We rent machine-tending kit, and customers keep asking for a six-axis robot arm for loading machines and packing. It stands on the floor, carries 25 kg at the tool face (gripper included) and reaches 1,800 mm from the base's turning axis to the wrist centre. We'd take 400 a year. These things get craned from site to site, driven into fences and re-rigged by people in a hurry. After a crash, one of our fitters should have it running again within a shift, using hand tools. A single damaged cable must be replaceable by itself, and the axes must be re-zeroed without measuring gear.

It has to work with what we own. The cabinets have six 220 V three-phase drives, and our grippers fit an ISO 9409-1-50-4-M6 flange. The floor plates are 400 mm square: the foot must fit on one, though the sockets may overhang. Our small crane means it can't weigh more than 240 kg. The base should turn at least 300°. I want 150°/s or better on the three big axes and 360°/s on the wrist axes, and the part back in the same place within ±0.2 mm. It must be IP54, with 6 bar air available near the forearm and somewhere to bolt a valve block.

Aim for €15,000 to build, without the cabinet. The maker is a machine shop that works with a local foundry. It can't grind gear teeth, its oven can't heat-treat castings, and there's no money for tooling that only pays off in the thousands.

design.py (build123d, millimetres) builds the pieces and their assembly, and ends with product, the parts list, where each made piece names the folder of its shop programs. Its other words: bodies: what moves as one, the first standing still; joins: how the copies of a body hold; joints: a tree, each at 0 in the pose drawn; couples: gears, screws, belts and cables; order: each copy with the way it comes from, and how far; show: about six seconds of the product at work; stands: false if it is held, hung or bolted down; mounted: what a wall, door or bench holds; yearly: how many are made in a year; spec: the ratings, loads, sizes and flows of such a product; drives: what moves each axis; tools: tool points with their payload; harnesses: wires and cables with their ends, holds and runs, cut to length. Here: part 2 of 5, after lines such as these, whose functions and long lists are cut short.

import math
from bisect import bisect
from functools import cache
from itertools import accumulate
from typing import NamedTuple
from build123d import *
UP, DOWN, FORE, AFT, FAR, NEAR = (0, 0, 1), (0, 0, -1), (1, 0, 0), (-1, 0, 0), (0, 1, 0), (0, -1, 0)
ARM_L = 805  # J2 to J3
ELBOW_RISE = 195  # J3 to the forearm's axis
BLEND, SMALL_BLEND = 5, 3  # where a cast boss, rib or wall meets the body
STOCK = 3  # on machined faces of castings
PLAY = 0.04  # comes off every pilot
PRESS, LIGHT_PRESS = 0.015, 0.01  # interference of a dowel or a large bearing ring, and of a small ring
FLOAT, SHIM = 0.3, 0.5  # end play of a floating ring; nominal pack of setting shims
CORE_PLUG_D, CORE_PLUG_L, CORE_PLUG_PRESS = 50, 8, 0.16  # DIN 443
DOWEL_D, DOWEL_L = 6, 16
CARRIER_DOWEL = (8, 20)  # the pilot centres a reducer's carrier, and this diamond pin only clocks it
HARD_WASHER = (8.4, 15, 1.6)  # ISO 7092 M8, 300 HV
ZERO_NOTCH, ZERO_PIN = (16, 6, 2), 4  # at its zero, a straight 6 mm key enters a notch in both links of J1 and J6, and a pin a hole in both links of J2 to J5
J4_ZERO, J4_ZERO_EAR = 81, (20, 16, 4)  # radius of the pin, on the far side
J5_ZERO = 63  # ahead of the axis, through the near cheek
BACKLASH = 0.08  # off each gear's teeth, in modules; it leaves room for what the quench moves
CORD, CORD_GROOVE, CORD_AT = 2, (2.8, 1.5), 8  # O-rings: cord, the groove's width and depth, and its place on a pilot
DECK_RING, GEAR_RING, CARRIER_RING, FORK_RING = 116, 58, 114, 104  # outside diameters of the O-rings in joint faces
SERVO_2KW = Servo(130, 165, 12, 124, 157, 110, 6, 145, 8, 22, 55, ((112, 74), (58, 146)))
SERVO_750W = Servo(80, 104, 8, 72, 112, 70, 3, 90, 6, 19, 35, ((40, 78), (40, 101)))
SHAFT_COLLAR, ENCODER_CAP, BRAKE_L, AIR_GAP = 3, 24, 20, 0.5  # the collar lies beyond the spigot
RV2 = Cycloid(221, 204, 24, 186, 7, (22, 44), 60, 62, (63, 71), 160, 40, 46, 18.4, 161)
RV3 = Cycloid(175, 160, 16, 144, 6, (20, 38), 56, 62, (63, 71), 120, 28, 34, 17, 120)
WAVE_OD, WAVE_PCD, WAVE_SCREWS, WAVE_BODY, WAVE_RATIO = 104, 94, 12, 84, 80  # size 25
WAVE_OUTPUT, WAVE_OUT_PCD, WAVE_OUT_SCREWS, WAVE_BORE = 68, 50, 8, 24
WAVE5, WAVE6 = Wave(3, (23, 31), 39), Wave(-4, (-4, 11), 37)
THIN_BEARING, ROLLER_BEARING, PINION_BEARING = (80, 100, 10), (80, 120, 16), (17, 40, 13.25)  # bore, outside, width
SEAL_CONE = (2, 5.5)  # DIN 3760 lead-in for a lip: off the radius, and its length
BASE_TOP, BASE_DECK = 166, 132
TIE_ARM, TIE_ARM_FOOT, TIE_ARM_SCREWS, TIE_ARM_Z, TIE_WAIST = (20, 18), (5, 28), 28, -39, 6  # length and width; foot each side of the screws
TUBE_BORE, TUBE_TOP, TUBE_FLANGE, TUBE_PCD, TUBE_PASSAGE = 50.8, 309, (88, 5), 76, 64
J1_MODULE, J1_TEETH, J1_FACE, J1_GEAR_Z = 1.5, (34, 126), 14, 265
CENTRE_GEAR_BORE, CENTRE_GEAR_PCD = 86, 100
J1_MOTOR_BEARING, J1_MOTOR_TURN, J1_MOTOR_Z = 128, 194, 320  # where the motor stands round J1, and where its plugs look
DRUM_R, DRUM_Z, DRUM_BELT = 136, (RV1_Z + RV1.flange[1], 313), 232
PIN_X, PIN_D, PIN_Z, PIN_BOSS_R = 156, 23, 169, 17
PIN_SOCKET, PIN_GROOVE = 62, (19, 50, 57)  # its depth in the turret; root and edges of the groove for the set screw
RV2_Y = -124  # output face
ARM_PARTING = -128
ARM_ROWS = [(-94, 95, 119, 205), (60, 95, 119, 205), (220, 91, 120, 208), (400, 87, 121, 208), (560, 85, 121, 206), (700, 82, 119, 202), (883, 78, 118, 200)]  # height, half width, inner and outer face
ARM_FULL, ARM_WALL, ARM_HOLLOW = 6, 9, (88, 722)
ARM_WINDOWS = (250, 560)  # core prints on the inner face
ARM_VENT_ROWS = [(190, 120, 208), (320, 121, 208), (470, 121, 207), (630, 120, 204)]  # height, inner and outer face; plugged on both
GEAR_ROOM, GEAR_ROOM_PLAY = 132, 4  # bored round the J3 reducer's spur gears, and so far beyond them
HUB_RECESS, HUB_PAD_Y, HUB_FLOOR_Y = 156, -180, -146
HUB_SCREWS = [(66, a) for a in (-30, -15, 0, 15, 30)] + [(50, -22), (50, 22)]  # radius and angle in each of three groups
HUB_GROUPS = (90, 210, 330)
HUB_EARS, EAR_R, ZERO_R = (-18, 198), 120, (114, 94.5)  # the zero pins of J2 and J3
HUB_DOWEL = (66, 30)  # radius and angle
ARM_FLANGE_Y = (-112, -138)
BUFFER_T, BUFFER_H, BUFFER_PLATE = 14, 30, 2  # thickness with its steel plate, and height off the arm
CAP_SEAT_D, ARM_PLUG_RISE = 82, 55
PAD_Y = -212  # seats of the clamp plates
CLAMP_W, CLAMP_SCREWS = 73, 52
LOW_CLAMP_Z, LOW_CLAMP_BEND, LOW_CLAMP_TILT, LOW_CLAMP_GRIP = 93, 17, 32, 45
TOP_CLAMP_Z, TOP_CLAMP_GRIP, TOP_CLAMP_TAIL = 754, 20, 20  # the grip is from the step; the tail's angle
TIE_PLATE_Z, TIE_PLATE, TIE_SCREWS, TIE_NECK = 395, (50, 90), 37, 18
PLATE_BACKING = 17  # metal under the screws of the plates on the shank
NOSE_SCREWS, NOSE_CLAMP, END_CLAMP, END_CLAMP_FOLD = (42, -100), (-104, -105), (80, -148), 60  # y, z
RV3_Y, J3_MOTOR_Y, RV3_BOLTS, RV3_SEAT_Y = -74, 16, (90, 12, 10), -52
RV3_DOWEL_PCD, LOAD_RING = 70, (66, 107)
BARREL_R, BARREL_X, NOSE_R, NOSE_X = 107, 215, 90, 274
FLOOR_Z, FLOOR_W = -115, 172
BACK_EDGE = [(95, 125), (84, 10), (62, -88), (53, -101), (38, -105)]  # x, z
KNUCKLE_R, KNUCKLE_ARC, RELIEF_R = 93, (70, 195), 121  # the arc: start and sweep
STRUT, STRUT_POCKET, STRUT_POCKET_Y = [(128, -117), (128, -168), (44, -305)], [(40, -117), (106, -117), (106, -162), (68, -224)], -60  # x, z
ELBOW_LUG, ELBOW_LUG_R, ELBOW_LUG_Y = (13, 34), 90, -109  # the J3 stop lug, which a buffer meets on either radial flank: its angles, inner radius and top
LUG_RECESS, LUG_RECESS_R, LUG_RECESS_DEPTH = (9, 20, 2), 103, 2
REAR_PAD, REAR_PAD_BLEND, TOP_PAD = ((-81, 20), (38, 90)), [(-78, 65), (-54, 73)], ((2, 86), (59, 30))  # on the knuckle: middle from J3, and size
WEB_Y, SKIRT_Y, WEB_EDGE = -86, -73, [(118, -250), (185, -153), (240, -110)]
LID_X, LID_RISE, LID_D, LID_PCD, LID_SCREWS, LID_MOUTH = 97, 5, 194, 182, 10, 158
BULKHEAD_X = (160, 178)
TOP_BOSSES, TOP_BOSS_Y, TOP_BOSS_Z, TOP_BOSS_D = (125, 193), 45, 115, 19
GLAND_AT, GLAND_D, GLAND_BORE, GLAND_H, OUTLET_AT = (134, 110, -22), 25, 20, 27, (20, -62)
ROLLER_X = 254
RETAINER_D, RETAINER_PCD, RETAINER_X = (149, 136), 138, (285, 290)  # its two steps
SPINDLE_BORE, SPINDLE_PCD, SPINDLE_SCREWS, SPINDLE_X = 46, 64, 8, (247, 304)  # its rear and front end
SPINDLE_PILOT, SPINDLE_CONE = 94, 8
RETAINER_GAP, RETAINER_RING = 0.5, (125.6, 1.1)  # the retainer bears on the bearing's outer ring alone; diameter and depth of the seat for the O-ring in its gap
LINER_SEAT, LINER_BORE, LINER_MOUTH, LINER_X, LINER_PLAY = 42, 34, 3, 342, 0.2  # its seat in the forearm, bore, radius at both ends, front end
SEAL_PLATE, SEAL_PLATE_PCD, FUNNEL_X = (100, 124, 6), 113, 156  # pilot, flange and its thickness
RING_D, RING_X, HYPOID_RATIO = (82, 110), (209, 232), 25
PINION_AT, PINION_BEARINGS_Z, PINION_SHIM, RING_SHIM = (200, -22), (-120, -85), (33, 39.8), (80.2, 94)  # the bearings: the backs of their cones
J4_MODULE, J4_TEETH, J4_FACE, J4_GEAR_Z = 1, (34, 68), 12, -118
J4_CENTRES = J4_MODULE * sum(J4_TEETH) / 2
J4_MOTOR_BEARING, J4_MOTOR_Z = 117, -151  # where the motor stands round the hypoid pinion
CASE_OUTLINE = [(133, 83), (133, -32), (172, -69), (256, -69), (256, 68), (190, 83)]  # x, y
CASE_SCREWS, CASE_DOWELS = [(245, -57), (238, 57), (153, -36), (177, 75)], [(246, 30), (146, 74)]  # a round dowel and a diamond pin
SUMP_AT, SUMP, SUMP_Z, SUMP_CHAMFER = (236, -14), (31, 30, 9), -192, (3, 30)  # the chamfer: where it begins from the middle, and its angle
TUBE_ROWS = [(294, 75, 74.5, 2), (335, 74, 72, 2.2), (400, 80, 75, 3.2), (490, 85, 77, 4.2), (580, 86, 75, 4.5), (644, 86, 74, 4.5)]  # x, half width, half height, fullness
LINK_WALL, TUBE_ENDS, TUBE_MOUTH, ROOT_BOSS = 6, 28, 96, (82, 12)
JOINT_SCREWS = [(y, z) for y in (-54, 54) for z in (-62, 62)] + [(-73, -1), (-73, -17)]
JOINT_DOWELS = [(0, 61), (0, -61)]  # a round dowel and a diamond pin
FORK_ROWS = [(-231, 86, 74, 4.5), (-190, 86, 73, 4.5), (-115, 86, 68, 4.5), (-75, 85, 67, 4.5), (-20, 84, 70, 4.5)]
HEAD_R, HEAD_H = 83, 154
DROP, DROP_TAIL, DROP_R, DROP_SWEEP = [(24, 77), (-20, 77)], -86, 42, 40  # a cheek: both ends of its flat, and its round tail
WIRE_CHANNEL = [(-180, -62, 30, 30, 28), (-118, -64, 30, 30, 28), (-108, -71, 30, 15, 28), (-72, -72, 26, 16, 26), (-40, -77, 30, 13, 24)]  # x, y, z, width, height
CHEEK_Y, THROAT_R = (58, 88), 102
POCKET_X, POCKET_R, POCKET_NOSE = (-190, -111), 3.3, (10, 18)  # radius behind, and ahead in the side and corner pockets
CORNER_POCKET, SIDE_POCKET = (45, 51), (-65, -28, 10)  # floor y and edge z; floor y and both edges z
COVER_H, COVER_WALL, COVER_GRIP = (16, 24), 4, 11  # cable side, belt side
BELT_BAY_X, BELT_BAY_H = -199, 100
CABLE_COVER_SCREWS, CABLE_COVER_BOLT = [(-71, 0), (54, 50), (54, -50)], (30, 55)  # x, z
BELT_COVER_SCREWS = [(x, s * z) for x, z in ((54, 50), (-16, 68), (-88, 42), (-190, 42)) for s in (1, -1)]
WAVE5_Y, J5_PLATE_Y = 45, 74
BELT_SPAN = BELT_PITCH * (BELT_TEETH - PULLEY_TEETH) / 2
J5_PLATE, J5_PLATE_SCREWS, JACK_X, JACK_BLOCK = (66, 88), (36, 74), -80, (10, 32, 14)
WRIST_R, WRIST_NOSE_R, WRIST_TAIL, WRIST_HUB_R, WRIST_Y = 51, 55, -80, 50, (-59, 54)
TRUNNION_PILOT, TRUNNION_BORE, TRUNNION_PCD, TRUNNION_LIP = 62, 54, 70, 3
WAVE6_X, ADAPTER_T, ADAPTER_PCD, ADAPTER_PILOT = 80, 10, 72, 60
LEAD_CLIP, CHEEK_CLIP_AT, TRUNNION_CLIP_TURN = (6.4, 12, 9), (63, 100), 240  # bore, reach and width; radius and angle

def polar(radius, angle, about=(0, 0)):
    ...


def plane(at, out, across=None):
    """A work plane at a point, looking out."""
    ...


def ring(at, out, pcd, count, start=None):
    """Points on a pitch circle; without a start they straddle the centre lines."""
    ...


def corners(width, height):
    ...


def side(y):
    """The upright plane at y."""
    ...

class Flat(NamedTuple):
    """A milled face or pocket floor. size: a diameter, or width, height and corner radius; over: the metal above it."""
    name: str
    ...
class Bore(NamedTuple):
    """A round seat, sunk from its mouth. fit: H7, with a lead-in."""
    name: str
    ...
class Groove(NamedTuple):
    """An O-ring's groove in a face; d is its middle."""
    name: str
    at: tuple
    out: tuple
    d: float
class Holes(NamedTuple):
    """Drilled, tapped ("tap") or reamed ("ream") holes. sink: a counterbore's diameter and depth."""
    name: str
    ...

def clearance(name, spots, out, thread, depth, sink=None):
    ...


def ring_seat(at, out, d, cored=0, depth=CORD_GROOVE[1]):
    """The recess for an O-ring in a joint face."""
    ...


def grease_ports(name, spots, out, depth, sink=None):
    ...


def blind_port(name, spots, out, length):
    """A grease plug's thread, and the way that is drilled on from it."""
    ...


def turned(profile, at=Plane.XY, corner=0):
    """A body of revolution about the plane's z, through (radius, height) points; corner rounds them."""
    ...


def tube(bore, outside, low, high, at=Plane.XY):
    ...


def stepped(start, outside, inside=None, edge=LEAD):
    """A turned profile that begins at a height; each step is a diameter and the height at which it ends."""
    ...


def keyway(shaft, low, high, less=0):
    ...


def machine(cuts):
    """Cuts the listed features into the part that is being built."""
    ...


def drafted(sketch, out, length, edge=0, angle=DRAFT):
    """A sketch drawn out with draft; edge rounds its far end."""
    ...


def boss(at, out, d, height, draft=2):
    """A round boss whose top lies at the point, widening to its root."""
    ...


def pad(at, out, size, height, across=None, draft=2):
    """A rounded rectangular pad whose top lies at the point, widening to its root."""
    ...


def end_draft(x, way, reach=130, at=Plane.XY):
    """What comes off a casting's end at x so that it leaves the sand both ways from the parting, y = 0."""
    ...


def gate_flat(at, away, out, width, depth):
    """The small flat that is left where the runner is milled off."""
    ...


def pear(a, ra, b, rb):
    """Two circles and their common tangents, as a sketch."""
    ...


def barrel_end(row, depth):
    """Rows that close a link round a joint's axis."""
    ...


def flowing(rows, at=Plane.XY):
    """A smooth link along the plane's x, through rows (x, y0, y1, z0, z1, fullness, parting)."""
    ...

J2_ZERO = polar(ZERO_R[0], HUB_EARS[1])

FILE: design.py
# ======== Upper arm ========
class Stop(NamedTuple):
    """A lug cast on the arm's inner face, with a buffer on each flank"""
    axis: float  # the joint's height
    radius: float
    angles: tuple  # of the two buffers' faces
    width: float
    foot: float  # y
    backing: float  # width of the thicker wall behind it

    def spot(self, share=0.5):
        """x and z on the lug, so far from its first buffer to its second."""
        return polar(self.radius, self.angles[0] + share * (self.angles[1] - self.angles[0]), (0, self.axis))

    @property
    def seats(self):
        """The flanks: x runs outward from the joint, and the buffer stands on z."""
        radials = [Plane.XZ.from_local_coords(polar(1, angle)) for angle in self.angles]
        return [plane(Vector(0, self.foot + BUFFER_H / 2, self.axis) + radial * self.radius, Vector(FAR).cross(radial) * s, radial).offset(-BUFFER_T) for radial, s in zip(radials, (1, -1))]

    @property
    def taps(self):
        return [Holes("buffer screw", [tuple(seat.origin)], tuple(seat.z_dir), 5, 10, "tap") for seat in self.seats]

    @property
    def flanks(self):
        return [Flat("buffer seat", tuple(seat.offset(13).origin - Vector(FAR) * BUFFER_H / 2), FAR, (self.width + 32, 26, 10), BUFFER_H + 1, across=tuple(seat.x_dir)) for seat in self.seats]

    def lug(self):
        root = HUB_Y - 6
        ends = [[seat.from_local_coords((s * self.width / 2, 0, STOCK)) for seat in self.seats] for s in (-1, 1)]
        with BuildSketch(side(root)) as outline:
            with BuildLine():
                rims = [ThreePointArc((a.X, a.Z), polar(math.hypot(a.X, a.Z - self.axis), sum(self.angles) / 2, (0, self.axis)), (b.X, b.Z), mode=Mode.PRIVATE) for a, b in ends]
                add(rims)
                for end in (0, 1):
                    Line(rims[0] @ end, rims[1] @ end)
            make_face()
            fillet(outline.vertices(), STOCK)
        return drafted(outline.sketch, FAR, self.foot + BUFFER_H - root)


J2_STOP, J3_STOP = Stop(0, 141, (69, 96), 42, -117, 64), Stop(ARM_L, 103, (227, 301), 26, -111, 100)
ARM_STOPS = (J2_STOP, J3_STOP)
ARM_PLANE = Plane(origin=(0, 0, 0), x_dir=UP, z_dir=NEAR)
HUB_Y, TOP_FACE_Y = RV2_Y + 5, -ARM_ROWS[-1][3]
HUB_SPOTS = [polar(radius, group + angle) for group in HUB_GROUPS for radius, angle in HUB_SCREWS]
HUB_BOLTS = clearance("J2 carrier screws", [(x, HUB_PAD_Y, z) for x, z in HUB_SPOTS], NEAR, 8, RV2_Y - HUB_PAD_Y, (HARD_WASHER[1] + 0.5, 9 + HARD_WASHER[2]))
RV3_TAPS = Holes("J3 case screws", ring((0, ARM_FLANGE_Y[0], ARM_L), FAR, RV3.pcd, RV3.screws), FAR, 8, 19, "tap")
HUB_PIN = Holes("J2 carrier dowel", [tuple(side(RV2_Y).from_local_coords(polar(*HUB_DOWEL)))], FAR, CARRIER_DOWEL[0], CARRIER_DOWEL[1] / 2, "ream")
J2_OUTLET = grease_ports("J2 grease outlet", [(0, HUB_FLOOR_Y, 0)], NEAR, RV2_Y - HUB_FLOOR_Y)
BUFFER_TAPS = [tap for stop in ARM_STOPS for tap in stop.taps]
HUB_RING_SEAT = ring_seat((0, RV2_Y, 0), FAR, GEAR_RING)
PLATE_TAPS = Holes("clamp plate screws", [(s * span / 2, PAD_Y, z) for z, span in ((LOW_CLAMP_Z, CLAMP_SCREWS), (TIE_PLATE_Z, TIE_SCREWS), (TOP_CLAMP_Z, CLAMP_SCREWS)) for s in (1, -1)], NEAR, 6, 9, "tap")
J3_PORT = grease_ports("J3 grease port", [(0, TOP_FACE_Y - 1, ARM_L + ARM_PLUG_RISE)], NEAR, 30, (16, 5))
ARM_VENTS = clearance("core vents and fixture holes", [(0, PAD_Y, z) for z, *_ in ARM_VENT_ROWS], NEAR, 8, HUB_Y - PAD_Y)
ARM_VENT_TAPS = [grease_ports("vent plugs", [(0, out[1] - row[k], row[0]) for row in ARM_VENT_ROWS], out, ARM_WALL + 4) for k, out in ((1, FAR), (2, NEAR))]
ARM_ZERO_PINS = Holes("zero pins", [(x, ARM_PARTING + 6, z) for x, z in (J2_ZERO, (0, ARM_L + ZERO_R[1]))], FAR, ZERO_PIN, 20, "ream", True)
RV3_PILOT = Bore("J3 case pilot", (0, ARM_FLANGE_Y[0], ARM_L), FAR, RV3.body, RV3.tail - RV3.flange[1] + 2, RV3.body - 24, True)
ARM_CUTS = [
    Flat("J3 case face", (0, ARM_FLANGE_Y[0], ARM_L), FAR, RV3.od + 2, cored=RV3.body - 24),
    RV3_PILOT, Bore("room for the spur gears", (0, ARM_FLANGE_Y[0] - RV3_PILOT.depth, ARM_L), FAR, GEAR_ROOM, RV3.spur[1] + GEAR_ROOM_PLAY - RV3.flange[1] - RV3_PILOT.depth, RV3_PILOT.cored),
    Flat("lower hub face", (0, HUB_Y, 0), FAR, RV2.body + 6, STOCK + 2),
    Bore("J2 carrier pilot", (0, HUB_Y, 0), FAR, RV2.output, HUB_Y - RV2_Y, fit=True),
    *[flank for stop in ARM_STOPS for flank in stop.flanks],
    ARM_ZERO_PINS,
    *[cut for z in ARM_WINDOWS for cut in (Flat("core plug boss", (0, HUB_Y, z), FAR, CORE_PLUG_D + 22, cored=40), Bore("core plug seat", (0, HUB_Y, z), FAR, CORE_PLUG_D, CORE_PLUG_L, 40, True))],
    gate_flat((0, ARM_PARTING - 30, ARM_ROWS[0][0] + 3), DOWN, FAR, 50, 44),
    HUB_RING_SEAT, HUB_PIN, RV3_TAPS, *BUFFER_TAPS, ARM_VENTS,
    *[Flat("clamp plate seat", (0, PAD_Y, z), NEAR, (CLAMP_W + 10, 30, 3), free=True) for z in (LOW_CLAMP_Z, TIE_PLATE_Z, TOP_CLAMP_Z)],
    Flat("screw pads", (0, HUB_PAD_Y, 0), NEAR, HUB_RECESS - 4, cored=60),
    Flat("cap seat", (0, TOP_FACE_Y + 2, ARM_L), NEAR, CAP_SEAT_D),
    Bore("cap bore", (0, TOP_FACE_Y + 2, ARM_L), NEAR, CORE_PLUG_D, CORE_PLUG_L, 40, True),
    HUB_BOLTS, PLATE_TAPS, J2_OUTLET, J3_PORT,
]


@cache
def arm_form():
    rows = [(z, -half, half, inner, outer, ARM_FULL, -ARM_PARTING) for z, half, inner, outer in ARM_ROWS]
    rows = barrel_end(rows[0], -rows[0][0]) + rows[1:-1] + barrel_end(rows[-1], ARM_L - rows[-1][0])[::-1]
    flange, face = RV3.od / 2, ARM_FLANGE_Y[0] + STOCK
    with BuildPart() as recess:  # three screw pads stand in the lower hub
        add(boss((0, HUB_PAD_Y - STOCK, 0), FAR, HUB_RECESS - 2, 30))
        with BuildSketch(side(HUB_PAD_Y - STOCK), mode=Mode.PRIVATE) as trefoil:
            Circle(HUB_RECESS / 2 - 3)
            with PolarLocations(66, 3, HUB_GROUPS[0]):
                Trapezoid(124, 60, 60, rotation=90, mode=Mode.SUBTRACT)
            fillet(trefoil.vertices(), 7)
        add(drafted(trefoil.sketch, FAR, HUB_FLOOR_Y - HUB_PAD_Y + STOCK, angle=3))
    with BuildPart() as form:
        add(flowing(rows, ARM_PLANE))
        add(turned([(0, face), (flange, face), (flange + 0.5, ARM_PARTING), (flange, ARM_FLANGE_Y[1]), (flange - 16, ARM_FLANGE_Y[1] - 8), (0, ARM_FLANGE_Y[1] - 8)], plane((0, 0, ARM_L), FAR, DOWN)))
        add(boss((0, HUB_Y + STOCK, 0), FAR, RV2.body - 6, 14))
        ears = [pear(polar(76, a), 26, polar(EAR_R - 7, a), 7) for a in HUB_EARS] + [pear((0, ARM_L + 62), 28, (0, ARM_L + 95), 6)]
        for ear in ears:  # for the zero pins
            add(drafted(side(ARM_PARTING) * ear, NEAR, 14, 2, 3))
            add(drafted(side(ARM_PARTING) * ear, FAR, 6, angle=3))
        for z in (LOW_CLAMP_Z, TOP_CLAMP_Z):
            add(pad((0, PAD_Y - STOCK, z), NEAR, (CLAMP_W - 4, 15, 5), 18, draft=4))
            fillet(form.edges(Select.NEW), SMALL_BLEND)
        add([boss((s * TIE_SCREWS / 2, PAD_Y - STOCK, TIE_PLATE_Z), NEAR, 18, 12, 20) for s in (1, -1)])
        add([boss((0, HUB_Y + STOCK, z), FAR, CORE_PLUG_D + 14, 9, 15) for z in ARM_WINDOWS])
        add([stop.lug() for stop in ARM_STOPS])
        add(recess.part, mode=Mode.SUBTRACT)
    return form.part


@cache
def arm_room():
    """The hollow shank with its two core windows"""
    rows = [(z, ARM_WALL + 1 - half, half - ARM_WALL - 1, inner + ARM_WALL + 1, outer - ARM_WALL, ARM_FULL - 0.5, 20 - ARM_PARTING) for z, half, inner, outer in ARM_ROWS[1:-1]]
    rows[0], rows[-1] = (ARM_HOLLOW[0], *rows[0][1:]), (ARM_HOLLOW[1], *rows[-1][1:])
    with BuildPart() as room:
        add(flowing(rows, ARM_PLANE))
        add([boss((0, HUB_Y - 14, z), NEAR, CORE_PLUG_D + 12, 10, 30) for z in ARM_WINDOWS], mode=Mode.SUBTRACT)
        add([pad((x, HUB_Y - 20, z), NEAR, (stop.backing, 56, 10), 16, draft=25) for stop in ARM_STOPS for x, z in [stop.spot()]], mode=Mode.SUBTRACT)
        add([pad((0, PAD_Y + PLATE_BACKING, z), FAR, (CLAMP_W - 6, 16, 6), 12, draft=25) for z in (LOW_CLAMP_Z, TIE_PLATE_Z)], mode=Mode.SUBTRACT)
        add([boss((0, HUB_Y + 30, z), FAR, CORE_PLUG_D - 2 * STOCK - 2, 50) for z in ARM_WINDOWS])
    return room.part


@cache
def arm_hub_room():
    """The grease room behind the J3 reducer"""
    r, hole = RV3.body / 2 - 10, CORE_PLUG_D / 2 - STOCK
    inner, outer = ARM_FLANGE_Y[0] + 30, TOP_FACE_Y - 25
    return turned([(0, inner), (r - 1, inner), (r, ARM_FLANGE_Y[0]), (r, TOP_FACE_Y + 26), (r - 10, TOP_FACE_Y + 14), (hole, TOP_FACE_Y + 14), (hole - 1, outer), (0, outer)], plane((0, 0, ARM_L), FAR))


def make_upper_arm():
    with BuildPart() as arm:
        add(arm_form())
        add([arm_room(), arm_hub_room()], mode=Mode.SUBTRACT)
        machine(ARM_CUTS)
    return arm.part


# ======== Elbow housing ========
J3_AT, TRACK_Y = (0, -ELBOW_RISE), RV3_Y - 3
J3_MOTOR_AT = (0, J3_MOTOR_Y, -ELBOW_RISE)
J4_MOTOR_AT = (*polar(J4_CENTRES, J4_MOTOR_BEARING, PINION_AT), J4_MOTOR_Z)
ELBOW_BOLTS = clearance("J3 carrier screws", ring((0, RV3_Y, -ELBOW_RISE), NEAR, *RV3_BOLTS[:2]), NEAR, RV3_BOLTS[2], RV3_SEAT_Y - RV3_Y + STOCK)
J3_MOTOR_TAPS = Holes("J3 motor screws", ring(J3_MOTOR_AT, FAR, SERVO_2KW.pcd, 4), FAR, 8, 21, "tap")
LID_TAPS = Holes("rear cover screws", ring((LID_X, 0, LID_RISE), AFT, LID_PCD, LID_SCREWS), AFT, 4, 10, "tap")
RETAINER_TAPS = Holes("retainer screws", ring((NOSE_X, 0, 0), FORE, RETAINER_PCD, 12), FORE, 5, 13, "tap")
CASE_TAPS = Holes("gear case screws", [(x, y, FLOOR_Z) for x, y in CASE_SCREWS], DOWN, 6, 16, "tap")
CASE_PINS = Holes("gear case dowels", [(x, y, FLOOR_Z) for x, y in CASE_DOWELS], DOWN, DOWEL_D, DOWEL_L / 2, "ream")
GLAND_TAP = Holes("cable gland", [GLAND_AT], FAR, GLAND_D, 22, "tap", True, fine=1.5)
NOSE_TAPS = Holes("conduit bracket screws", [(NOSE_X, s * NOSE_SCREWS[0], NOSE_SCREWS[1]) for s in (1, -1)], FORE, 6, 13, "tap")
EQUIPMENT_TAPS = Holes("equipment screws", [(x, s * TOP_BOSS_Y, TOP_BOSS_Z) for x in TOP_BOSSES for s in (1, -1)], UP, 8, 13, "tap")
KNUCKLE_RING_SEAT = ring_seat((0, RV3_Y, -ELBOW_RISE), NEAR, GEAR_RING, 40)
RETAINER_RING_SEAT = ring_seat((NOSE_X, 0, 0), FORE, RETAINER_RING[0], RING_D[1] - 6, RETAINER_RING[1])
CARRIER_GROOVE = Groove("O-ring groove round the carrier screws", (0, RV3_Y, -ELBOW_RISE), NEAR, CARRIER_RING - CORD)
KNUCKLE_PIN = Holes("J3 carrier dowel", ring(CARRIER_GROOVE.at, NEAR, RV3_DOWEL_PCD, 1, 0), NEAR, CARRIER_DOWEL[0], CARRIER_DOWEL[1] / 2, "ream")
SEAL_PLATE_TAPS = Holes("seal plate screws", ring((BULKHEAD_X[0], 0, 0), AFT, SEAL_PLATE_PCD, 4), AFT, 4, 11.5, "tap")
J3_OUTLET, J3_OUTLET_WAY = blind_port("J3 grease outlet", [(-100, -28, -ELBOW_RISE)], AFT, 48)
J4_OUTLET = grease_ports("J4 grease outlet", [(PINION_AT[0] - 4, BARREL_R, 0)], FAR, 11)
UPPER_SEAT_Z, GEAR_ROOF = PINION_BEARINGS_Z[1] + PINION_BEARING[2] + SHIM, J4_GEAR_Z + J4_FACE + 2
GEAR_CHAMBERS = [("wheel chamber", PINION_AT, J4_MODULE * J4_TEETH[1] + 10), ("motor pinion chamber", J4_MOTOR_AT[:2], J4_MODULE * J4_TEETH[0] + 8)]
ELBOW_CUTS = [
    Flat("room for the reducer", (0, RV3_Y - 4, -ELBOW_RISE), NEAR, 2 * ELBOW_LUG_R, RV3_Y - 3 - ELBOW_LUG_Y),
    Bore("J3 carrier pilot", (0, RV3_Y - 4, -ELBOW_RISE), NEAR, RV3.output, 4, fit=True),
    Bore("J3 input gear passage", (0, RV3_Y, -ELBOW_RISE), NEAR, 46, RV3_SEAT_Y - RV3_Y + STOCK + 1),
    KNUCKLE_RING_SEAT, CARRIER_GROOVE, ELBOW_BOLTS, KNUCKLE_PIN,
    Flat("recess in the stop lug", tuple(side(ELBOW_LUG_Y + LUG_RECESS_DEPTH).from_local_coords(polar(LUG_RECESS_R, sum(ELBOW_LUG) / 2, J3_AT))), NEAR, LUG_RECESS, LUG_RECESS_DEPTH + 1,
         across=tuple(Plane.XZ.from_local_coords(polar(1, sum(ELBOW_LUG) / 2)))),
    Holes("J3 zero pin", [(0, TRACK_Y, ZERO_R[1] - ELBOW_RISE)], NEAR, ZERO_PIN, 8, "ream"),
    Flat("J3 motor face", J3_MOTOR_AT, FAR, (SERVO_2KW.flange + 12, SERVO_2KW.flange + 12, 16), cored=SERVO_2KW.pilot - 12),
    Bore("J3 motor pilot", J3_MOTOR_AT, FAR, SERVO_2KW.pilot, SERVO_2KW.spigot + 2, SERVO_2KW.pilot - 12, True),
    Bore("well of the carrier screws", (0, J3_MOTOR_Y - SERVO_2KW.spigot - 2, -ELBOW_RISE), FAR, SERVO_2KW.pilot - 2, J3_MOTOR_Y - SERVO_2KW.spigot - 2 - RV3_SEAT_Y - STOCK, 94),
    Flat("seat of the carrier screws", (0, RV3_SEAT_Y, -ELBOW_RISE), FAR, SERVO_2KW.pilot - 2, STOCK, 44),
    Flat("gland seat", GLAND_AT, FAR, GLAND_D + 20),
    J3_MOTOR_TAPS, GLAND_TAP, J4_OUTLET,
    Flat("nose", (NOSE_X, 0, -14), FORE, (2 * NOSE_R + 10, 2 * NOSE_R + 40, 3), STOCK + 3, free=True),
    RETAINER_RING_SEAT, Bore("crossed roller bearing seat", (NOSE_X - RETAINER_RING[1], 0, 0), FORE, ROLLER_BEARING[1], NOSE_X - RETAINER_RING[1] - ROLLER_X, RING_D[1] - 6, True),
    Bore("ring gear passage", (ROLLER_X, 0, 0), FORE, RING_D[1] + 2, 12, RING_D[1] - 6),
    RETAINER_TAPS, NOSE_TAPS, Holes("J4 zero pin", [(NOSE_X, J4_ZERO, 0)], FORE, ZERO_PIN, 8, "ream"),
    Flat("rear cover seat", (LID_X, 0, LID_RISE), AFT, LID_D + 1, 40, LID_MOUTH - 2 * LID_RISE),
    Flat("bulkhead face", (BULKHEAD_X[0], 0, 0), AFT, SEAL_PLATE[1] + 3, cored=84),
    Bore("seal plate pilot", (BULKHEAD_X[0], 0, 0), AFT, SEAL_PLATE[0], 10, 84, True),
    LID_TAPS, SEAL_PLATE_TAPS, J3_OUTLET, J3_OUTLET_WAY,
    Flat("gear case face", (198, 7, FLOOR_Z), DOWN, (136, 156, 10), STOCK + 2),
    *[Bore(name, (*at, FLOOR_Z), DOWN, d, GEAR_ROOF - FLOOR_Z) for name, at, d in GEAR_CHAMBERS],
    Bore("pinion bearing seat", (*PINION_AT, GEAR_ROOF), DOWN, PINION_BEARING[1], UPPER_SEAT_Z - GEAR_ROOF, fit=True),
    Bore("pinion passage", (*PINION_AT, UPPER_SEAT_Z), DOWN, PINION_BEARING[1] - 6, 11),
    CASE_TAPS, CASE_PINS, EQUIPMENT_TAPS,
]


def keystone(x, radius, width):
    """A section of the elbow: round above, with flanks that run in to the floor."""
    low = FLOOR_Z - STOCK + 1
    with BuildSketch(Plane.YZ.offset(x)) as outline:
        with BuildLine():
            crown = CenterArc((0, 0), radius, -14, 208)
            Polyline(crown @ 1, (-width / 2, low), (0, low - 1.5), (width / 2, low), crown @ 0)
        make_face()
        fillet(outline.vertices().group_by(Axis.Y)[1], 5)
    return outline.sketch

@cache
def elbow_form():
    with BuildPart() as form:
        loft([keystone(x, r, w) for x, r, w in ((30, BARREL_R, FLOOR_W), (BARREL_X, BARREL_R, FLOOR_W), (NOSE_X + STOCK + 2, NOSE_R - 1, FLOOR_W - 16))], ruled=True)
        add(end_draft(NOSE_X + STOCK + 1, 1), mode=Mode.SUBTRACT)
        with BuildSketch(Plane.XZ, mode=Mode.PRIVATE) as back:  # the swept back
            with BuildLine():
                sweep_back = ThreePointArc(*BACK_EDGE[:3])
                hollow = ThreePointArc(*BACK_EDGE[2:])
                Polyline(hollow @ 1, (BACK_EDGE[-1][0], -130), (0, -130), (0, BACK_EDGE[0][1]), sweep_back @ 0)
            make_face()
        for out in (NEAR, FAR):
            add(Solid.extrude(back.sketch.face(), Vector(out) * 120 + Vector(2.2, 0, -2.2)), mode=Mode.SUBTRACT)
        with BuildSketch(Plane.XZ, mode=Mode.PRIVATE) as web:  # knuckle round J3, and the web up to the barrel
            with BuildLine():
                knuckle = CenterArc(J3_AT, KNUCKLE_R, *KNUCKLE_ARC)
                belly = TangentArc(knuckle @ 1, WEB_EDGE[0], tangent=knuckle % 1)
                flank = TangentArc(*WEB_EDGE[:2], tangent=belly % 1)
                TangentArc(*WEB_EDGE[1:], tangent=flank % 1)
                root = Polyline(WEB_EDGE[-1], (WEB_EDGE[-1][0] - 10, -60), (100, -60), (76, -108), knuckle @ 0)
            make_face()
            fillet([v for v in web.vertices() if root.distance_to(v) < 0.01], 12)
        add(drafted(web.sketch, NEAR, -WEB_Y, 4))
        add(drafted(web.sketch, FAR, J3_MOTOR_Y - 2, 4))
        add(pad((0, J3_MOTOR_Y + STOCK, -ELBOW_RISE), FAR, (SERVO_2KW.flange + 2, SERVO_2KW.flange + 2, 20), 8))
        add(turned([(0, STOCK), (ELBOW_LUG_R - 5, STOCK), (ELBOW_LUG_R - 2, -1), (RELIEF_R, -1), (RELIEF_R + 1, 24), (0, 24)], plane((0, RV3_Y - 4, -ELBOW_RISE), NEAR)), mode=Mode.SUBTRACT)  # the buffers' track
        add(boss((104, TRACK_Y, WEB_EDGE[0][1] - 8), FAR, 32, 14), mode=Mode.SUBTRACT)  # blunts the track's rim where it runs out
        with BuildSketch(side(RV3_Y), mode=Mode.PRIVATE) as lug:
            Polygon(*[polar(r, ELBOW_LUG[k], J3_AT) for r, k in ((ELBOW_LUG_R - 8, 0), (RELIEF_R + 3.5, 0), (RELIEF_R + 3.5, 1), (ELBOW_LUG_R - 8, 1))], align=None)
            fillet(lug.vertices(), SMALL_BLEND)
        add(drafted(lug.sketch, NEAR, RV3_Y - ELBOW_LUG_Y))
        with BuildSketch(plane((0, 0, -ELBOW_RISE), NEAR), mode=Mode.PRIVATE) as rear:  # the pad behind J3, which sweeps into the knuckle
            with BuildLine():
                blend = TangentArc(*REAR_PAD_BLEND, tangent=(1, 0))
                Polyline(blend @ 1, REAR_PAD[0], blend @ 0)
            make_face()
            with Locations(REAR_PAD[0]):
                RectangleRounded(*REAR_PAD[1], SMALL_BLEND)
        with BuildSketch(plane((0, 0, -ELBOW_RISE), NEAR), mode=Mode.PRIVATE) as top:  # the pad for the zero pin, level with the track's floor
            with Locations(TOP_PAD[0]):
                RectangleRounded(*TOP_PAD[1], SMALL_BLEND)
        for block, reach in ((rear, 60), (top, -TRACK_Y)):
            add(drafted(block.sketch, NEAR, reach, angle=1.1))
            add(drafted(block.sketch, FAR, 8))
        with BuildSketch(Plane.XY.offset(TOP_BOSS_Z + 1)):  # two ribs for the user's equipment
            add([pear((x, 0), TOP_BOSS_D / 2 + 1, (x, s * TOP_BOSS_Y), TOP_BOSS_D / 2) for x in TOP_BOSSES for s in (1, -1)])
        extrude(amount=-32)
        fillet(form.edges(Select.NEW), BLEND)
        add(end_draft(TOP_BOSS_Z + 0.6, 1, at=plane((0, 0, 0), AFT, UP)), mode=Mode.SUBTRACT)
        add(boss(GLAND_TAP.shifted(STOCK)[0], FAR, GLAND_D + 12, 22, 8))
    return form.part


@cache
def elbow_room():
    """Cable room, bulkhead and gear chamber"""
    mouth, wall, seal, front = LID_MOUTH / 2, BARREL_R - 9, SEAL_PLATE[0] / 2, RING_D[1] / 2 - 2
    rear, fore = BULKHEAD_X
    with BuildPart() as room:
        add(turned([(0, 55), (mouth, 55), (mouth, LID_X + 14), (wall, LID_X + 22), (wall, rear), (wall - 5, rear + 5), (seal + 22, rear + 5), (seal + 13, rear - STOCK),
                    (seal - 6, rear - STOCK), (seal - 6, fore), (wall - 5, fore - 4), (wall, fore + 1), (wall, BARREL_X - 2), (wall - 9, ROLLER_X - 14), (wall - 14, ROLLER_X - 10),
                    (front, ROLLER_X - 10), (front, NOSE_X + 8), (0, NOSE_X + 8)], plane((0, 0, 0), FORE, UP), SMALL_BLEND))
        add(boss((*PINION_AT, UPPER_SEAT_Z + 9), UP, 54, 45, 5), mode=Mode.SUBTRACT)
    return room.part


@cache
def motor_bay():
    """The room for the J4 gear case and motor behind the web's skirt, and the pocket inside the strut."""
    with BuildPart() as bay:
        for points, floor in (([*STRUT, (265, STRUT[-1][1]), (265, STRUT[0][1])], SKIRT_Y), (STRUT_POCKET[::-1], STRUT_POCKET_Y)):
            with BuildSketch(Plane.XZ, mode=Mode.PRIVATE) as outline:
                Polygon(*points, align=None)
                with Locations(J3_AT):
                    Circle(KNUCKLE_R - 2, mode=Mode.SUBTRACT)
                fillet(outline.vertices(), 6)
            add(drafted(outline.sketch, NEAR, -floor, 4, 1))
            add(drafted(outline.sketch, FAR, 45, angle=1))
    return bay.part


def screw_well():
    """The well under the J3 motor, in which the carrier screws sit"""
    r = SERVO_2KW.pilot / 2 - STOCK - 1
    return turned([(0, RV3_SEAT_Y + STOCK), (r - 1, RV3_SEAT_Y + STOCK), (r, 0), (r - 1, 50), (0, 50)], plane((0, 0, -ELBOW_RISE), FAR))


def make_elbow_housing():
    with BuildPart() as elbow:
        add(elbow_form())
        add([elbow_room(), motor_bay(), screw_well()], mode=Mode.SUBTRACT)
        machine(ELBOW_CUTS)
    return elbow.part


# ======== J4 gear case ========
CASE_H = FLOOR_Z - J4_MOTOR_Z
CASE_FLOOR, PINION_FOOT = PINION_BEARINGS_Z[0], PINION_BEARINGS_Z[0] - PINION_BEARING[2]
CASE_BOLTS = clearance("case screws", CASE_TAPS.spots, UP, 6, CASE_H + STOCK)
J4_MOTOR_TAPS = Holes("J4 motor screws", ring(J4_MOTOR_AT, DOWN, SERVO_750W.pcd, 4), DOWN, 6, 10, "tap")
J4_PORT = grease_ports("J4 grease port", [(SUMP_AT[0] - 5, SUMP_AT[1], SUMP_Z)], DOWN, 12)._replace(through=False)
MOTOR_RING_SEAT = ring_seat((*J4_MOTOR_AT[:2], J4_MOTOR_Z + SERVO_750W.spigot), DOWN, GEAR_RING, 36)
GEAR_CASE_CUTS = [
    Flat("joint face", (197, 7, FLOOR_Z), UP, (136, 160, 3), free=True),
    *[Bore(name, (*at, FLOOR_Z), UP, d, depth) for (name, at, d), depth in zip(GEAR_CHAMBERS, (FLOOR_Z - CASE_FLOOR, CASE_H))],
    gate_flat((CASE_OUTLINE[3][0] - 2, 20, FLOOR_Z - 12), FORE, UP, 30, 13),
    Bore("pinion bearing seat", (*PINION_AT, CASE_FLOOR), UP, PINION_BEARING[1], PINION_BEARING[2] + SHIM, fit=True),
    Bore("relief under the inner ring", (*PINION_AT, PINION_FOOT - SHIM), UP, PINION_BEARING[1] - 8, 1),
    CASE_BOLTS, CASE_PINS._replace(out=UP, depth=DOWEL_L / 2 + 1),
    Flat("motor face", (*J4_MOTOR_AT[:2], J4_MOTOR_Z), DOWN, (SERVO_750W.flange + 2, SERVO_750W.flange + 2, 7)),
    *[Flat("screw seat", (x, y, J4_MOTOR_Z), DOWN, 17, cored=6) for x, y in CASE_SCREWS],
    Flat("sump end", J4_PORT.spots[0], DOWN, (48, 50, 3), free=True),
    Bore("motor pilot", J4_MOTOR_AT, DOWN, SERVO_750W.pilot, SERVO_750W.spigot + 0.5, fit=True),
    MOTOR_RING_SEAT, J4_MOTOR_TAPS, J4_PORT, Holes("grease way", J4_PORT.spots, DOWN, 8, CASE_FLOOR - SUMP_Z + 2, through=True),
]


@cache
def gear_case_form():
    top = FLOOR_Z + STOCK
    with BuildPart() as form:
        with BuildSketch(Plane.XY.offset(top), mode=Mode.PRIVATE) as outline:
            Polygon(*CASE_OUTLINE, align=None)
            fillet(outline.vertices(), 10)
        add(drafted(outline.sketch, DOWN, CASE_H + 2 * STOCK))
        add(pad((*SUMP_AT, SUMP_Z - STOCK), DOWN, SUMP, J4_MOTOR_Z - SUMP_Z + 2, draft=2))
        split(bisect_by=Plane((SUMP_AT[0] + SUMP_CHAMFER[0], 0, SUMP_Z), z_dir=Plane.XZ.from_local_coords(polar(1, 90 + SUMP_CHAMFER[1]))))
    return form.part


def make_gear_case():
    with BuildPart() as case:
        add(gear_case_form())
        machine(GEAR_CASE_CUTS)
    return case.part


# ======== Forearm tube ========
LINK_PLANE = Plane(origin=(0, 0, 0), x_dir=FORE, z_dir=NEAR)
ROOT_X, JOINT_X, ROOT_CORE = TUBE_ROWS[0][0], TUBE_ROWS[-1][0], LINER_SEAT - 2 * STOCK
SPINDLE_TAPS = Holes("spindle screws", ring((SPINDLE_X[1], 0, 0), AFT, SPINDLE_PCD, SPINDLE_SCREWS), AFT, 8, 21, "tap")
ROOT_PIN = Holes("spindle dowel", [(SPINDLE_X[1], 0, SPINDLE_PCD / 2)], AFT, DOWEL_D, DOWEL_L / 2, "ream")  # the pilot centres the spindle, and a diamond pin clocks it
JOINT_TAPS = Holes("fork screws", [(JOINT_X, y, z) for y, z in JOINT_SCREWS], FORE, 8, 20, "tap")
JOINT_PINS = Holes("fork dowels", [(JOINT_X, y, z) for y, z in JOINT_DOWELS], FORE, DOWEL_D, DOWEL_L / 2, "ream")
FORK_RING_SEAT = ring_seat((JOINT_X, 0, 0), FORE, FORK_RING, TUBE_MOUTH - 6)
FOREARM_CUTS = [
    Flat("fork face", (JOINT_X, 0, 0), FORE, (184, 164, 3), free=True),
    FORK_RING_SEAT, JOINT_TAPS, JOINT_PINS,
    Flat("root face", (ROOT_X, 0, 0), AFT, 2 * NOSE_R + 4, cored=ROOT_CORE - 6, free=True),
    Bore("spindle pilot", (ROOT_X, 0, 0), AFT, SPINDLE_PILOT, SPINDLE_X[1] - ROOT_X, ROOT_CORE, True),
    Bore("cable liner seat", (SPINDLE_X[1], 0, 0), AFT, LINER_SEAT, LINER_X - SPINDLE_X[1], ROOT_CORE, True),
    SPINDLE_TAPS, ROOT_PIN, Holes("J4 zero pin", [(ROOT_X, J4_ZERO, 0)], AFT, ZERO_PIN, J4_ZERO_EAR[0] - 5, "ream", True),
]


def link_rows(rows, wall=0, ends=None):
    """Loft rows of a forearm casting, parted on its upright middle plane."""
    places = [ends[0], *[row[0] for row in rows[1:-1]], ends[1]]
    return [(x, wall - high, high - wall, wall - wide, wide - wall, full, 0) for x, (_, wide, high, full) in zip(places, rows)]


@cache
def forearm_form():
    with BuildPart() as form:
        add(flowing(link_rows(TUBE_ROWS, ends=(ROOT_X - STOCK - 2, JOINT_X + STOCK + 2)), LINK_PLANE))
        add(pad((ROOT_X + 4, NOSE_R - 2, 0), FAR, J4_ZERO_EAR, 20))  # for the zero pin
        add([end_draft(ROOT_X - STOCK - 1, -1), end_draft(JOINT_X + STOCK + 1, 1)], mode=Mode.SUBTRACT)
        add(boss((JOINT_X - 8, 0, TUBE_ROWS[-1][2] + 3), UP, 10, 5, 25))  # marks the top
    return form.part


@cache
def forearm_room():
    """Hollow between a root flange and a fork flange"""
    with BuildPart() as room:
        add(flowing(link_rows(TUBE_ROWS[1:], LINK_WALL, (ROOT_X + TUBE_ENDS, JOINT_X - TUBE_ENDS)), LINK_PLANE))
        add(boss((ROOT_X + TUBE_ENDS + ROOT_BOSS[1], 0, 0), FORE, ROOT_BOSS[0], ROOT_BOSS[1] + 1, 30), mode=Mode.SUBTRACT)
        add(tube(0, ROOT_CORE, ROOT_X - 6, ROOT_X + 50, plane((0, 0, 0), FORE)))
        add(tube(0, TUBE_MOUTH, JOINT_X - 50, JOINT_X + 6, plane((0, 0, 0), FORE)))
    return room.part


def make_forearm_tube():
    with BuildPart() as forearm:
        add(forearm_form())
        add(forearm_room(), mode=Mode.SUBTRACT)
        machine(FOREARM_CUTS)
    return forearm.part


# ======== Fork ========
def screw_pocket(name, y, z, out, height, nose, depth):
    """A pocket that is square under the screws' heads and rounded ahead."""
    length = 0.7 * (POCKET_X[1] - POCKET_X[0])
    return [Flat(name, (end + s * length / 2, y, z), out, (length, height, r), depth) for end, s, r in zip(POCKET_X, (1, -1), (POCKET_R, nose))]


FORK_X = FORK_ROWS[0][0]
WAVE5_SEAT = WAVE5_Y + WAVE5.flange[0]
FORK_BOLTS = clearance("fork screws", [(FORK_X, y, z) for y, z in JOINT_SCREWS], AFT, 8, POCKET_X[0] - FORK_X)
WAVE5_TAPS = Holes("J5 reducer screws", ring((0, WAVE5_SEAT, 0), FAR, WAVE_PCD, WAVE_SCREWS), FAR, 4, WAVE5_SEAT - CHEEK_Y[0], "tap", True)
J5_PLATE_TAPS = Holes("motor plate screws", [(x - BELT_SPAN, J5_PLATE_Y, z) for x, z in corners(*J5_PLATE_SCREWS)], FAR, 4, 10, "tap", True)
JACK_TAPS = Holes("tension block screws", [(JACK_X, WAVE5_SEAT, s * 10) for s in (1, -1)], FAR, 4, WAVE5_SEAT - CHEEK_Y[0], "tap", True)
BELT_COVER_TAPS = Holes("belt cover screws", [(x, CHEEK_Y[1], z) for x, z in BELT_COVER_SCREWS], FAR, 4, 10, "tap")
CABLE_COVER_TAPS = Holes("cable cover screws", [(x, -CHEEK_Y[1], z) for x, z in (*CABLE_COVER_SCREWS, CABLE_COVER_BOLT)], NEAR, 4, 10, "tap")
TIE_ARM_TAPS = Holes("tie arm screws", [(FORK_X, s * TIE_ARM_SCREWS / 2, TIE_ARM_Z) for s in (1, -1)], AFT, 4, 9, "tap")
CHEEK_CLIP_TAP = Holes("lead clip screw", [tuple(side(-CHEEK_Y[1]).from_local_coords(polar(*CHEEK_CLIP_AT)))], NEAR, 4, 9, "tap")
J5_ZERO_TAP = Holes("screw that closes the zero hole", [(J5_ZERO, -CHEEK_Y[1], 0)], NEAR, 6, 10, "tap")
FORK_CUTS = [
    Flat("cable cover face", (0, -CHEEK_Y[1], 0), NEAR, (2 * HEAD_R + 16, HEAD_H + 8, 3), free=True),
    Flat("cable bay", (0, -CHEEK_Y[0] - 12, 0), NEAR, THIN_BEARING[1] + 12, CHEEK_Y[1] - CHEEK_Y[0] - 12, THIN_BEARING[1] - 10),
    Bore("support bearing seat", (0, -CHEEK_Y[0] - 12, 0), NEAR, THIN_BEARING[1] - PRESS, 13, THIN_BEARING[1] - 10, True),
    *screw_pocket("side screw pocket", SIDE_POCKET[0], sum(SIDE_POCKET[1:]) / 2, NEAR, SIDE_POCKET[2] - SIDE_POCKET[1], POCKET_NOSE[0], 22),
    *[cut for out in (NEAR, FAR) for s in (1, -1) for cut in screw_pocket("corner screw pocket", out[1] * CORNER_POCKET[0], s * (CORNER_POCKET[1] + 19), out, 38, POCKET_NOSE[1], 38)],
    CABLE_COVER_TAPS, CHEEK_CLIP_TAP, J5_ZERO_TAP, Holes("J5 zero pin", J5_ZERO_TAP.spots, NEAR, ZERO_PIN, CHEEK_Y[1] - CHEEK_Y[0], "ream", True),
    Flat("belt cover face", ((BELT_BAY_X + HEAD_R) / 2, CHEEK_Y[1], 0), FAR, (HEAD_R - BELT_BAY_X + 10, HEAD_H + 8, 3), free=True),
    Flat("reducer seat", (0, WAVE5_SEAT, 0), FAR, WAVE_OD + 8, CHEEK_Y[1] - WAVE5_SEAT, WAVE_BODY - 10),
    Flat("belt way", (-72, WAVE5_SEAT, 0), FAR, (64, 56, 10), CHEEK_Y[1] - WAVE5_SEAT),
    Flat("motor plate seat", (2 - BELT_SPAN, J5_PLATE_Y, 0), FAR, (J5_PLATE[0] + 12, J5_PLATE[1] + 1, 7), CHEEK_Y[1] - J5_PLATE_Y),
    Flat("motor window", (-BELT_SPAN - 2, J5_PLATE_Y - 11, 0), FAR, (69, 63, 7), 11),
    Flat("notch for the motor's plugs", (-BELT_SPAN - 37, J5_PLATE_Y - 11, 0), FAR, (30, 30, 7), CHEEK_Y[1] - J5_PLATE_Y + 11),
    Bore("reducer pilot", (0, WAVE5_SEAT, 0), FAR, WAVE_BODY, WAVE5_SEAT - CHEEK_Y[0] + 1, WAVE_BODY - 10, True),
    WAVE5_TAPS, J5_PLATE_TAPS, JACK_TAPS, BELT_COVER_TAPS,
    Flat("root face", (FORK_X, 0, 0), AFT, (184, 160, 3), free=True),
    FORK_BOLTS, TIE_ARM_TAPS, Holes("fork dowels", [(FORK_X, y, z) for y, z in JOINT_DOWELS], AFT, DOWEL_D, DOWEL_L / 2 + 1, "ream"),
]


def cheek_outline(belt, inset=0):
    """The outline of a wrist cover: a drop on the cable side, a long bay on the belt side."""
    with BuildSketch() as outline:
        with BuildLine():
            ThreePointArc(DROP[0], (HEAD_R, 0), (DROP[0][0], -DROP[0][1]))
            tail = CenterArc((DROP_TAIL + DROP_R, 0), DROP_R, 180 - DROP_SWEEP, 2 * DROP_SWEEP)
            for s, end in ((1, 0), (-1, 1)):
                flat = Line(*[(x, s * z) for x, z in DROP])
                TangentArc(tail @ end, flat @ 1, tangent=(tail % end) * -s)
        make_face()
        if belt:
            with Locations((BELT_BAY_X / 2, 0)):
                Rectangle(-BELT_BAY_X, BELT_BAY_H)
        fillet([v for v in outline.vertices() if abs(v.Y) > DROP_R], 12 if belt else 30)
        if inset:
            offset(amount=-inset)
    return outline.sketch


@cache
def fork_form():
    reach = CHEEK_Y[1] + STOCK
    with BuildPart() as form:
        add(flowing(link_rows(FORK_ROWS, ends=(FORK_X - STOCK - 2, FORK_ROWS[-1][0])), LINK_PLANE))
        add(end_draft(FORK_X - STOCK - 1, -1), mode=Mode.SUBTRACT)
        add(drafted(side(8 - CHEEK_Y[0]) * cheek_outline(False, -1), NEAR, reach + 8 - CHEEK_Y[0]))
        fillet(form.edges(Select.NEW), SMALL_BLEND)
        add(drafted(side(CHEEK_Y[0] - 8) * cheek_outline(True, -1), FAR, reach + 8 - CHEEK_Y[0]))
        fillet(form.edges(Select.NEW), BLEND)
    return form.part


@cache
def fork_gap():
    """The room in which the wrist swings, and the cored holes in both cheeks."""
    gap, far = CHEEK_Y[0], CHEEK_Y[1] + 25
    bearing, reducer = THIN_BEARING[1] / 2 - STOCK, WAVE_BODY / 2 - STOCK
    return turned([(0, -far), (bearing - 1.5, -far), (bearing, -gap), (THROAT_R, -gap), (THROAT_R + 1.5, 0), (THROAT_R, gap), (reducer, gap), (reducer - 1.5, far), (0, far)], plane((0, 0, 0), FAR))


@cache
def fork_room():
    """The J5 motor's room, and the wire channel through the near cheek"""
    with BuildPart() as room:
        with BuildSketch(Plane.YZ.offset(POCKET_X[0] - 18)) as cross:
            Rectangle(2 * (CORNER_POCKET[0] - LINK_WALL), 2 * (FORK_ROWS[3][2] - LINK_WALL - 1))
            with Locations(((SIDE_POCKET[0] + LINK_WALL + J5_PLATE_Y - 10) / 2, 0)):
                Rectangle(J5_PLATE_Y - 10 - SIDE_POCKET[0] - LINK_WALL, 2 * (CORNER_POCKET[1] - LINK_WALL))
            fillet(cross.vertices(), 5)
        extrude(amount=130)
        add(tube(0, 2 * (THROAT_R + LINK_WALL), -CHEEK_Y[1], CHEEK_Y[1], plane((0, 0, 0), FAR)), mode=Mode.SUBTRACT)
        for x, y, z, width, height in WIRE_CHANNEL:
            with BuildSketch(Plane.YZ.offset(x)):
                with Locations((y, z)):
                    RectangleRounded(width, height, 5)
        loft(ruled=True)
        add(tube(0, TUBE_MOUTH - 24, FORK_X - 6, POCKET_X[0], plane((0, 0, 0), FORE)))
    return room.part


def make_fork():
    with BuildPart() as fork:
        add(fork_form())
        add(fork_gap(), mode=Mode.SUBTRACT)
        add(fork_room(), mode=Mode.SUBTRACT)
        machine(FORK_CUTS)
    return fork.part


# ======== Wrist covers: z = 0 is the joint face ========
def cover_spots(belt):
    return BELT_COVER_SCREWS if belt else [*CABLE_COVER_SCREWS, CABLE_COVER_BOLT]


def cover_cuts(belt):
    height = COVER_H[belt]
    rear = BELT_BAY_X if belt else DROP_TAIL
    small = BELT_COVER_SCREWS if belt else CABLE_COVER_SCREWS
    cuts = [Flat("joint face", ((rear + HEAD_R) / 2, 0, 0), DOWN, (HEAD_R - rear + 8, HEAD_H + 8, 3), STOCK, free=True),
            gate_flat((2, 0.5 - HEAD_H / 2, 6), NEAR, DOWN, 50, 8),
            clearance("cover screws", [(x, y, height) for x, y in small], UP, 4, height, (8, height - COVER_GRIP))]
    if not belt:
        cuts.append(clearance("upper cover screw", [(*CABLE_COVER_BOLT, height)], UP, 4, height, (17, height - COVER_GRIP)))
    return cuts


@cache
def cover_form(belt):
    return drafted(Plane.XY.offset(-2) * cheek_outline(belt), UP, COVER_H[belt] + 2, 5 if belt else 10, 2)


@cache
def cover_room(belt):
    rim, height = Plane.XY.offset(-2), COVER_H[belt] + 2
    with BuildPart() as hollow:
        add(drafted(rim * cheek_outline(belt, COVER_WALL + 1), UP, height - COVER_WALL, 5, 3))
        add([boss((x, y, -3), DOWN, 16 if belt else 26, height, 3) for x, y in cover_spots(belt)], mode=Mode.SUBTRACT)
    return hollow.part


def make_cable_cover():
    with BuildPart() as cover:
        add(cover_form(False))
        add(cover_room(False), mode=Mode.SUBTRACT)
        machine(cover_cuts(False))
    return cover.part


def make_belt_cover():
    with BuildPart() as cover:
        add(cover_form(True))
        add(cover_room(True), mode=Mode.SUBTRACT)
        machine(cover_cuts(True))
    return cover.part


WRIST_X = WAVE6_X - WAVE6.flange[1]
WRIST_BOLTS = clearance("J5 output screws", ring((0, WAVE5_Y, 0), FAR, WAVE_OUT_PCD, WAVE_OUT_SCREWS), FAR, 5, 12)
TRUNNION_TAPS = Holes("trunnion screws", ring((0, WRIST_Y[0], 0), NEAR, TRUNNION_PCD, 6), NEAR, 4, 9, "tap")
WAVE6_TAPS = Holes("J6 reducer screws", ring((WRIST_X, 0, 0), FORE, WAVE_PCD, WAVE_SCREWS), FORE, 4, 11, "tap")
WRIST_CUTS = [
    Flat("far side", (0, WRIST_Y[1], 0), FAR, 2 * WRIST_HUB_R, STOCK + 2),
    Flat("recess for the J5 reducer", (0, WAVE5_Y + 2, 0), FAR, WAVE_BODY + 3, WRIST_Y[1] - WAVE5_Y - 2),
    Bore("J5 output pilot", (0, WAVE5_Y + 2, 0), FAR, WAVE_OUTPUT, 2, fit=True),
    WRIST_BOLTS,
    Flat("trunnion face", (0, WRIST_Y[0], 0), NEAR, 96, cored=TRUNNION_PILOT - 10, free=True),
    Bore("trunnion pilot", (0, WRIST_Y[0], 0), NEAR, TRUNNION_PILOT, 31, TRUNNION_PILOT - 8, True),
    Flat("seat of the output screws", (0, WAVE5_Y - 8, 0), NEAR, TRUNNION_PILOT - 1.5, 9),
    TRUNNION_TAPS, Holes("J5 zero pin", [(J5_ZERO, -WRIST_NOSE_R, 0)], NEAR, ZERO_PIN, 8, "ream"),
    Flat("nose", (WRIST_X, 0, 0), FORE, 2 * WRIST_NOSE_R + 4, cored=WAVE_BODY - 10, free=True),
    Bore("J6 reducer pilot", (WRIST_X, 0, 0), FORE, WAVE_BODY, 38, WAVE_BODY - 18, True),
    WAVE6_TAPS,
]


@cache
def wrist_form():
    near, far = WRIST_Y
    with BuildPart() as form:
        with BuildSketch(Plane.XY) as half:
            Polygon((WRIST_TAIL, 0), (WRIST_X + STOCK + 1, 0), (WRIST_X + STOCK + 1, WRIST_NOSE_R - 2), (WRIST_X - 14, WRIST_NOSE_R), (30, WRIST_R), (WRIST_TAIL + 2, WRIST_R - 2), align=None)
            fillet(half.vertices().sort_by(Axis.X)[1], 12)
        revolve(axis=Axis.X)
        add(turned([(0, near - STOCK - 1), (43, near - STOCK - 1), (43, near + 3), (WRIST_HUB_R - 3, near + 7), (WRIST_HUB_R - 2, far - 2), (WRIST_HUB_R - 3, far + STOCK), (0, far + STOCK)], plane((0, 0, 0), FAR)))
        ends = [(WRIST_X + STOCK + 0.5, 1, Plane.XZ), (WRIST_TAIL + 0.5, -1, Plane.XZ), (far + STOCK - 0.5, 1, Plane.YZ), (near - STOCK - 0.5, -1, Plane.YZ)]
        add([end_draft(end, way, at=at) for end, way, at in ends], mode=Mode.SUBTRACT)
    return form.part


@cache
def wrist_room():
    r, mouth = WAVE_BODY / 2 + 1, WAVE_BODY / 2 - STOCK
    with BuildPart() as room:
        add(turned([(0, WRIST_TAIL + 7), (r - 4, WRIST_TAIL + 7), (r, WRIST_TAIL + 11), (r, 36), (mouth, 42), (mouth, WRIST_X + 8), (0, WRIST_X + 8)], plane((0, 0, 0), FORE, UP), SMALL_BLEND))
        add(boss((0, WAVE5_Y - 11, 0), NEAR, 66, 14, 20), mode=Mode.SUBTRACT)
        add(tube(0, TRUNNION_PILOT - 2 * STOCK, 0, 6 - WRIST_Y[0], plane((0, 0, 0), NEAR)))
    return room.part


def make_wrist_body():
    with BuildPart() as wrist:
        add(wrist_form())
        add(wrist_room(), mode=Mode.SUBTRACT)
        machine(WRIST_CUTS)
    return wrist.part


# ======== Spur gears ========
class Gear(NamedTuple):
    module: float
    count: int
    face: tuple  # where the teeth begin and end
    bore: float
    hub: float = 0

    @property
    def blank(self):
        rim = [(self.module * (self.count + 2), self.face[1])]
        return stepped(0, [(self.hub, self.face[0])] * bool(self.hub) + rim, [(self.bore, self.face[1])])


def shaft_seat(motor):
    """From a motor's flange to the shoulder of its shaft."""
    return motor.spigot + SHAFT_COLLAR


J1_PINION_L = J1_MOTOR_Z - shaft_seat(SERVO_2KW) - J1_GEAR_Z + 1
J4_PINION_L = J4_GEAR_Z + J4_FACE + 1 - J4_MOTOR_Z - shaft_seat(SERVO_750W)
J1_PINION = Gear(J1_MODULE, J1_TEETH[0], (J1_PINION_L - J1_FACE - 2, J1_PINION_L), SERVO_2KW.shaft, 38)
CENTRE_GEAR = Gear(J1_MODULE, J1_TEETH[1], (0, J1_FACE), CENTRE_GEAR_BORE)
J4_PINION = Gear(J4_MODULE, J4_TEETH[0], (J4_PINION_L - J4_FACE - 2, J4_PINION_L), SERVO_750W.shaft, 31)
J4_WHEEL = Gear(J4_MODULE, J4_TEETH[1], (J4_GEAR_Z - CASE_FLOOR, J4_GEAR_Z - CASE_FLOOR + J4_FACE), PINION_BEARING[0], 24)
CENTRE_GEAR_HOLES = clearance("centre gear screws", ring((0, 0, J1_FACE), UP, CENTRE_GEAR_PCD, 6), UP, 5, J1_FACE)
PINION_SET_TAP = Holes("set screw", [(0, J4_PINION.hub / 2, 8)], FAR, 4, (J4_PINION.hub - J4_PINION.bore) / 2 + 1, "tap", True)


def tooth_gaps(gear):
    """What the hob takes from the blank: involute flanks, 20 degrees."""
    pitch, angle = gear.module * gear.count / 2, math.radians(20)
    base, root, tip = pitch * math.cos(angle), pitch - 1.25 * gear.module, pitch + 1.1 * gear.module

    def flank(r, hand):
        roll = math.acos(min(base / r, 1))
        return polar(r, hand * math.degrees((math.pi / 2 + BACKLASH) / gear.count + math.tan(roll) - roll - math.tan(angle) + angle))

    with BuildSketch() as gap:
        with BuildLine():
            for hand in (1, -1):
                ThreePointArc(*[flank(r, hand) for r in (root, pitch, tip)])
            for r in (root, tip):
                Line(flank(r, 1), flank(r, -1))
        make_face()
    with BuildPart() as gaps:
        with BuildSketch(Plane.XY.offset(gear.face[0])):
            with PolarLocations(0, gear.count, 180 / gear.count):
                add(gap.sketch)
        extrude(amount=gear.face[1] - gear.face[0])
    return gaps.part


def make_j1_pinion():
    with BuildPart() as pinion:
        add(turned(J1_PINION.blank))
        add([tooth_gaps(J1_PINION), keyway(J1_PINION.bore, 0, J1_PINION_L)], mode=Mode.SUBTRACT)
    return pinion.part


def make_centre_gear():
    with BuildPart() as gear:
        add(turned(CENTRE_GEAR.blank))
        add(tooth_gaps(CENTRE_GEAR), mode=Mode.SUBTRACT)
        machine([CENTRE_GEAR_HOLES])
    return gear.part


def make_j4_pinion():
    with BuildPart() as pinion:
        add(turned(J4_PINION.blank))
        add([tooth_gaps(J4_PINION), keyway(J4_PINION.bore, 0, J4_PINION_L)], mode=Mode.SUBTRACT)
        machine([PINION_SET_TAP])
    return pinion.part


def make_j4_wheel():
    with BuildPart() as wheel:
        add(turned(J4_WHEEL.blank))
        add([tooth_gaps(J4_WHEEL), keyway(J4_WHEEL.bore, 0, J4_WHEEL.face[1])], mode=Mode.SUBTRACT)
    return wheel.part


# ======== Turned pieces ========
def coned(profile, end, inward):
    """A profile whose outer corner at one end is a lead-in for a seal's lip."""
    r = max(r for r, z in profile if z == end)
    k = profile.index((r, end))
    return profile[:k] + [(r - SEAL_CONE[0], end), (r, end + inward * SEAL_CONE[1])][::inward] + profile[k + 1:]


# The stop pin bears the drive's peak torque elastically; in a crash at full speed it bends, takes up the energy, and is renewed.
PIN_L = DRUM_BELT - PIN_Z
STOP_PIN = stepped(-PIN_L, [(PIN_D - PLAY, PIN_SOCKET)], edge=1)
TUBE_L, TUBE_PILOT = TUBE_TOP - BASE_DECK, 12
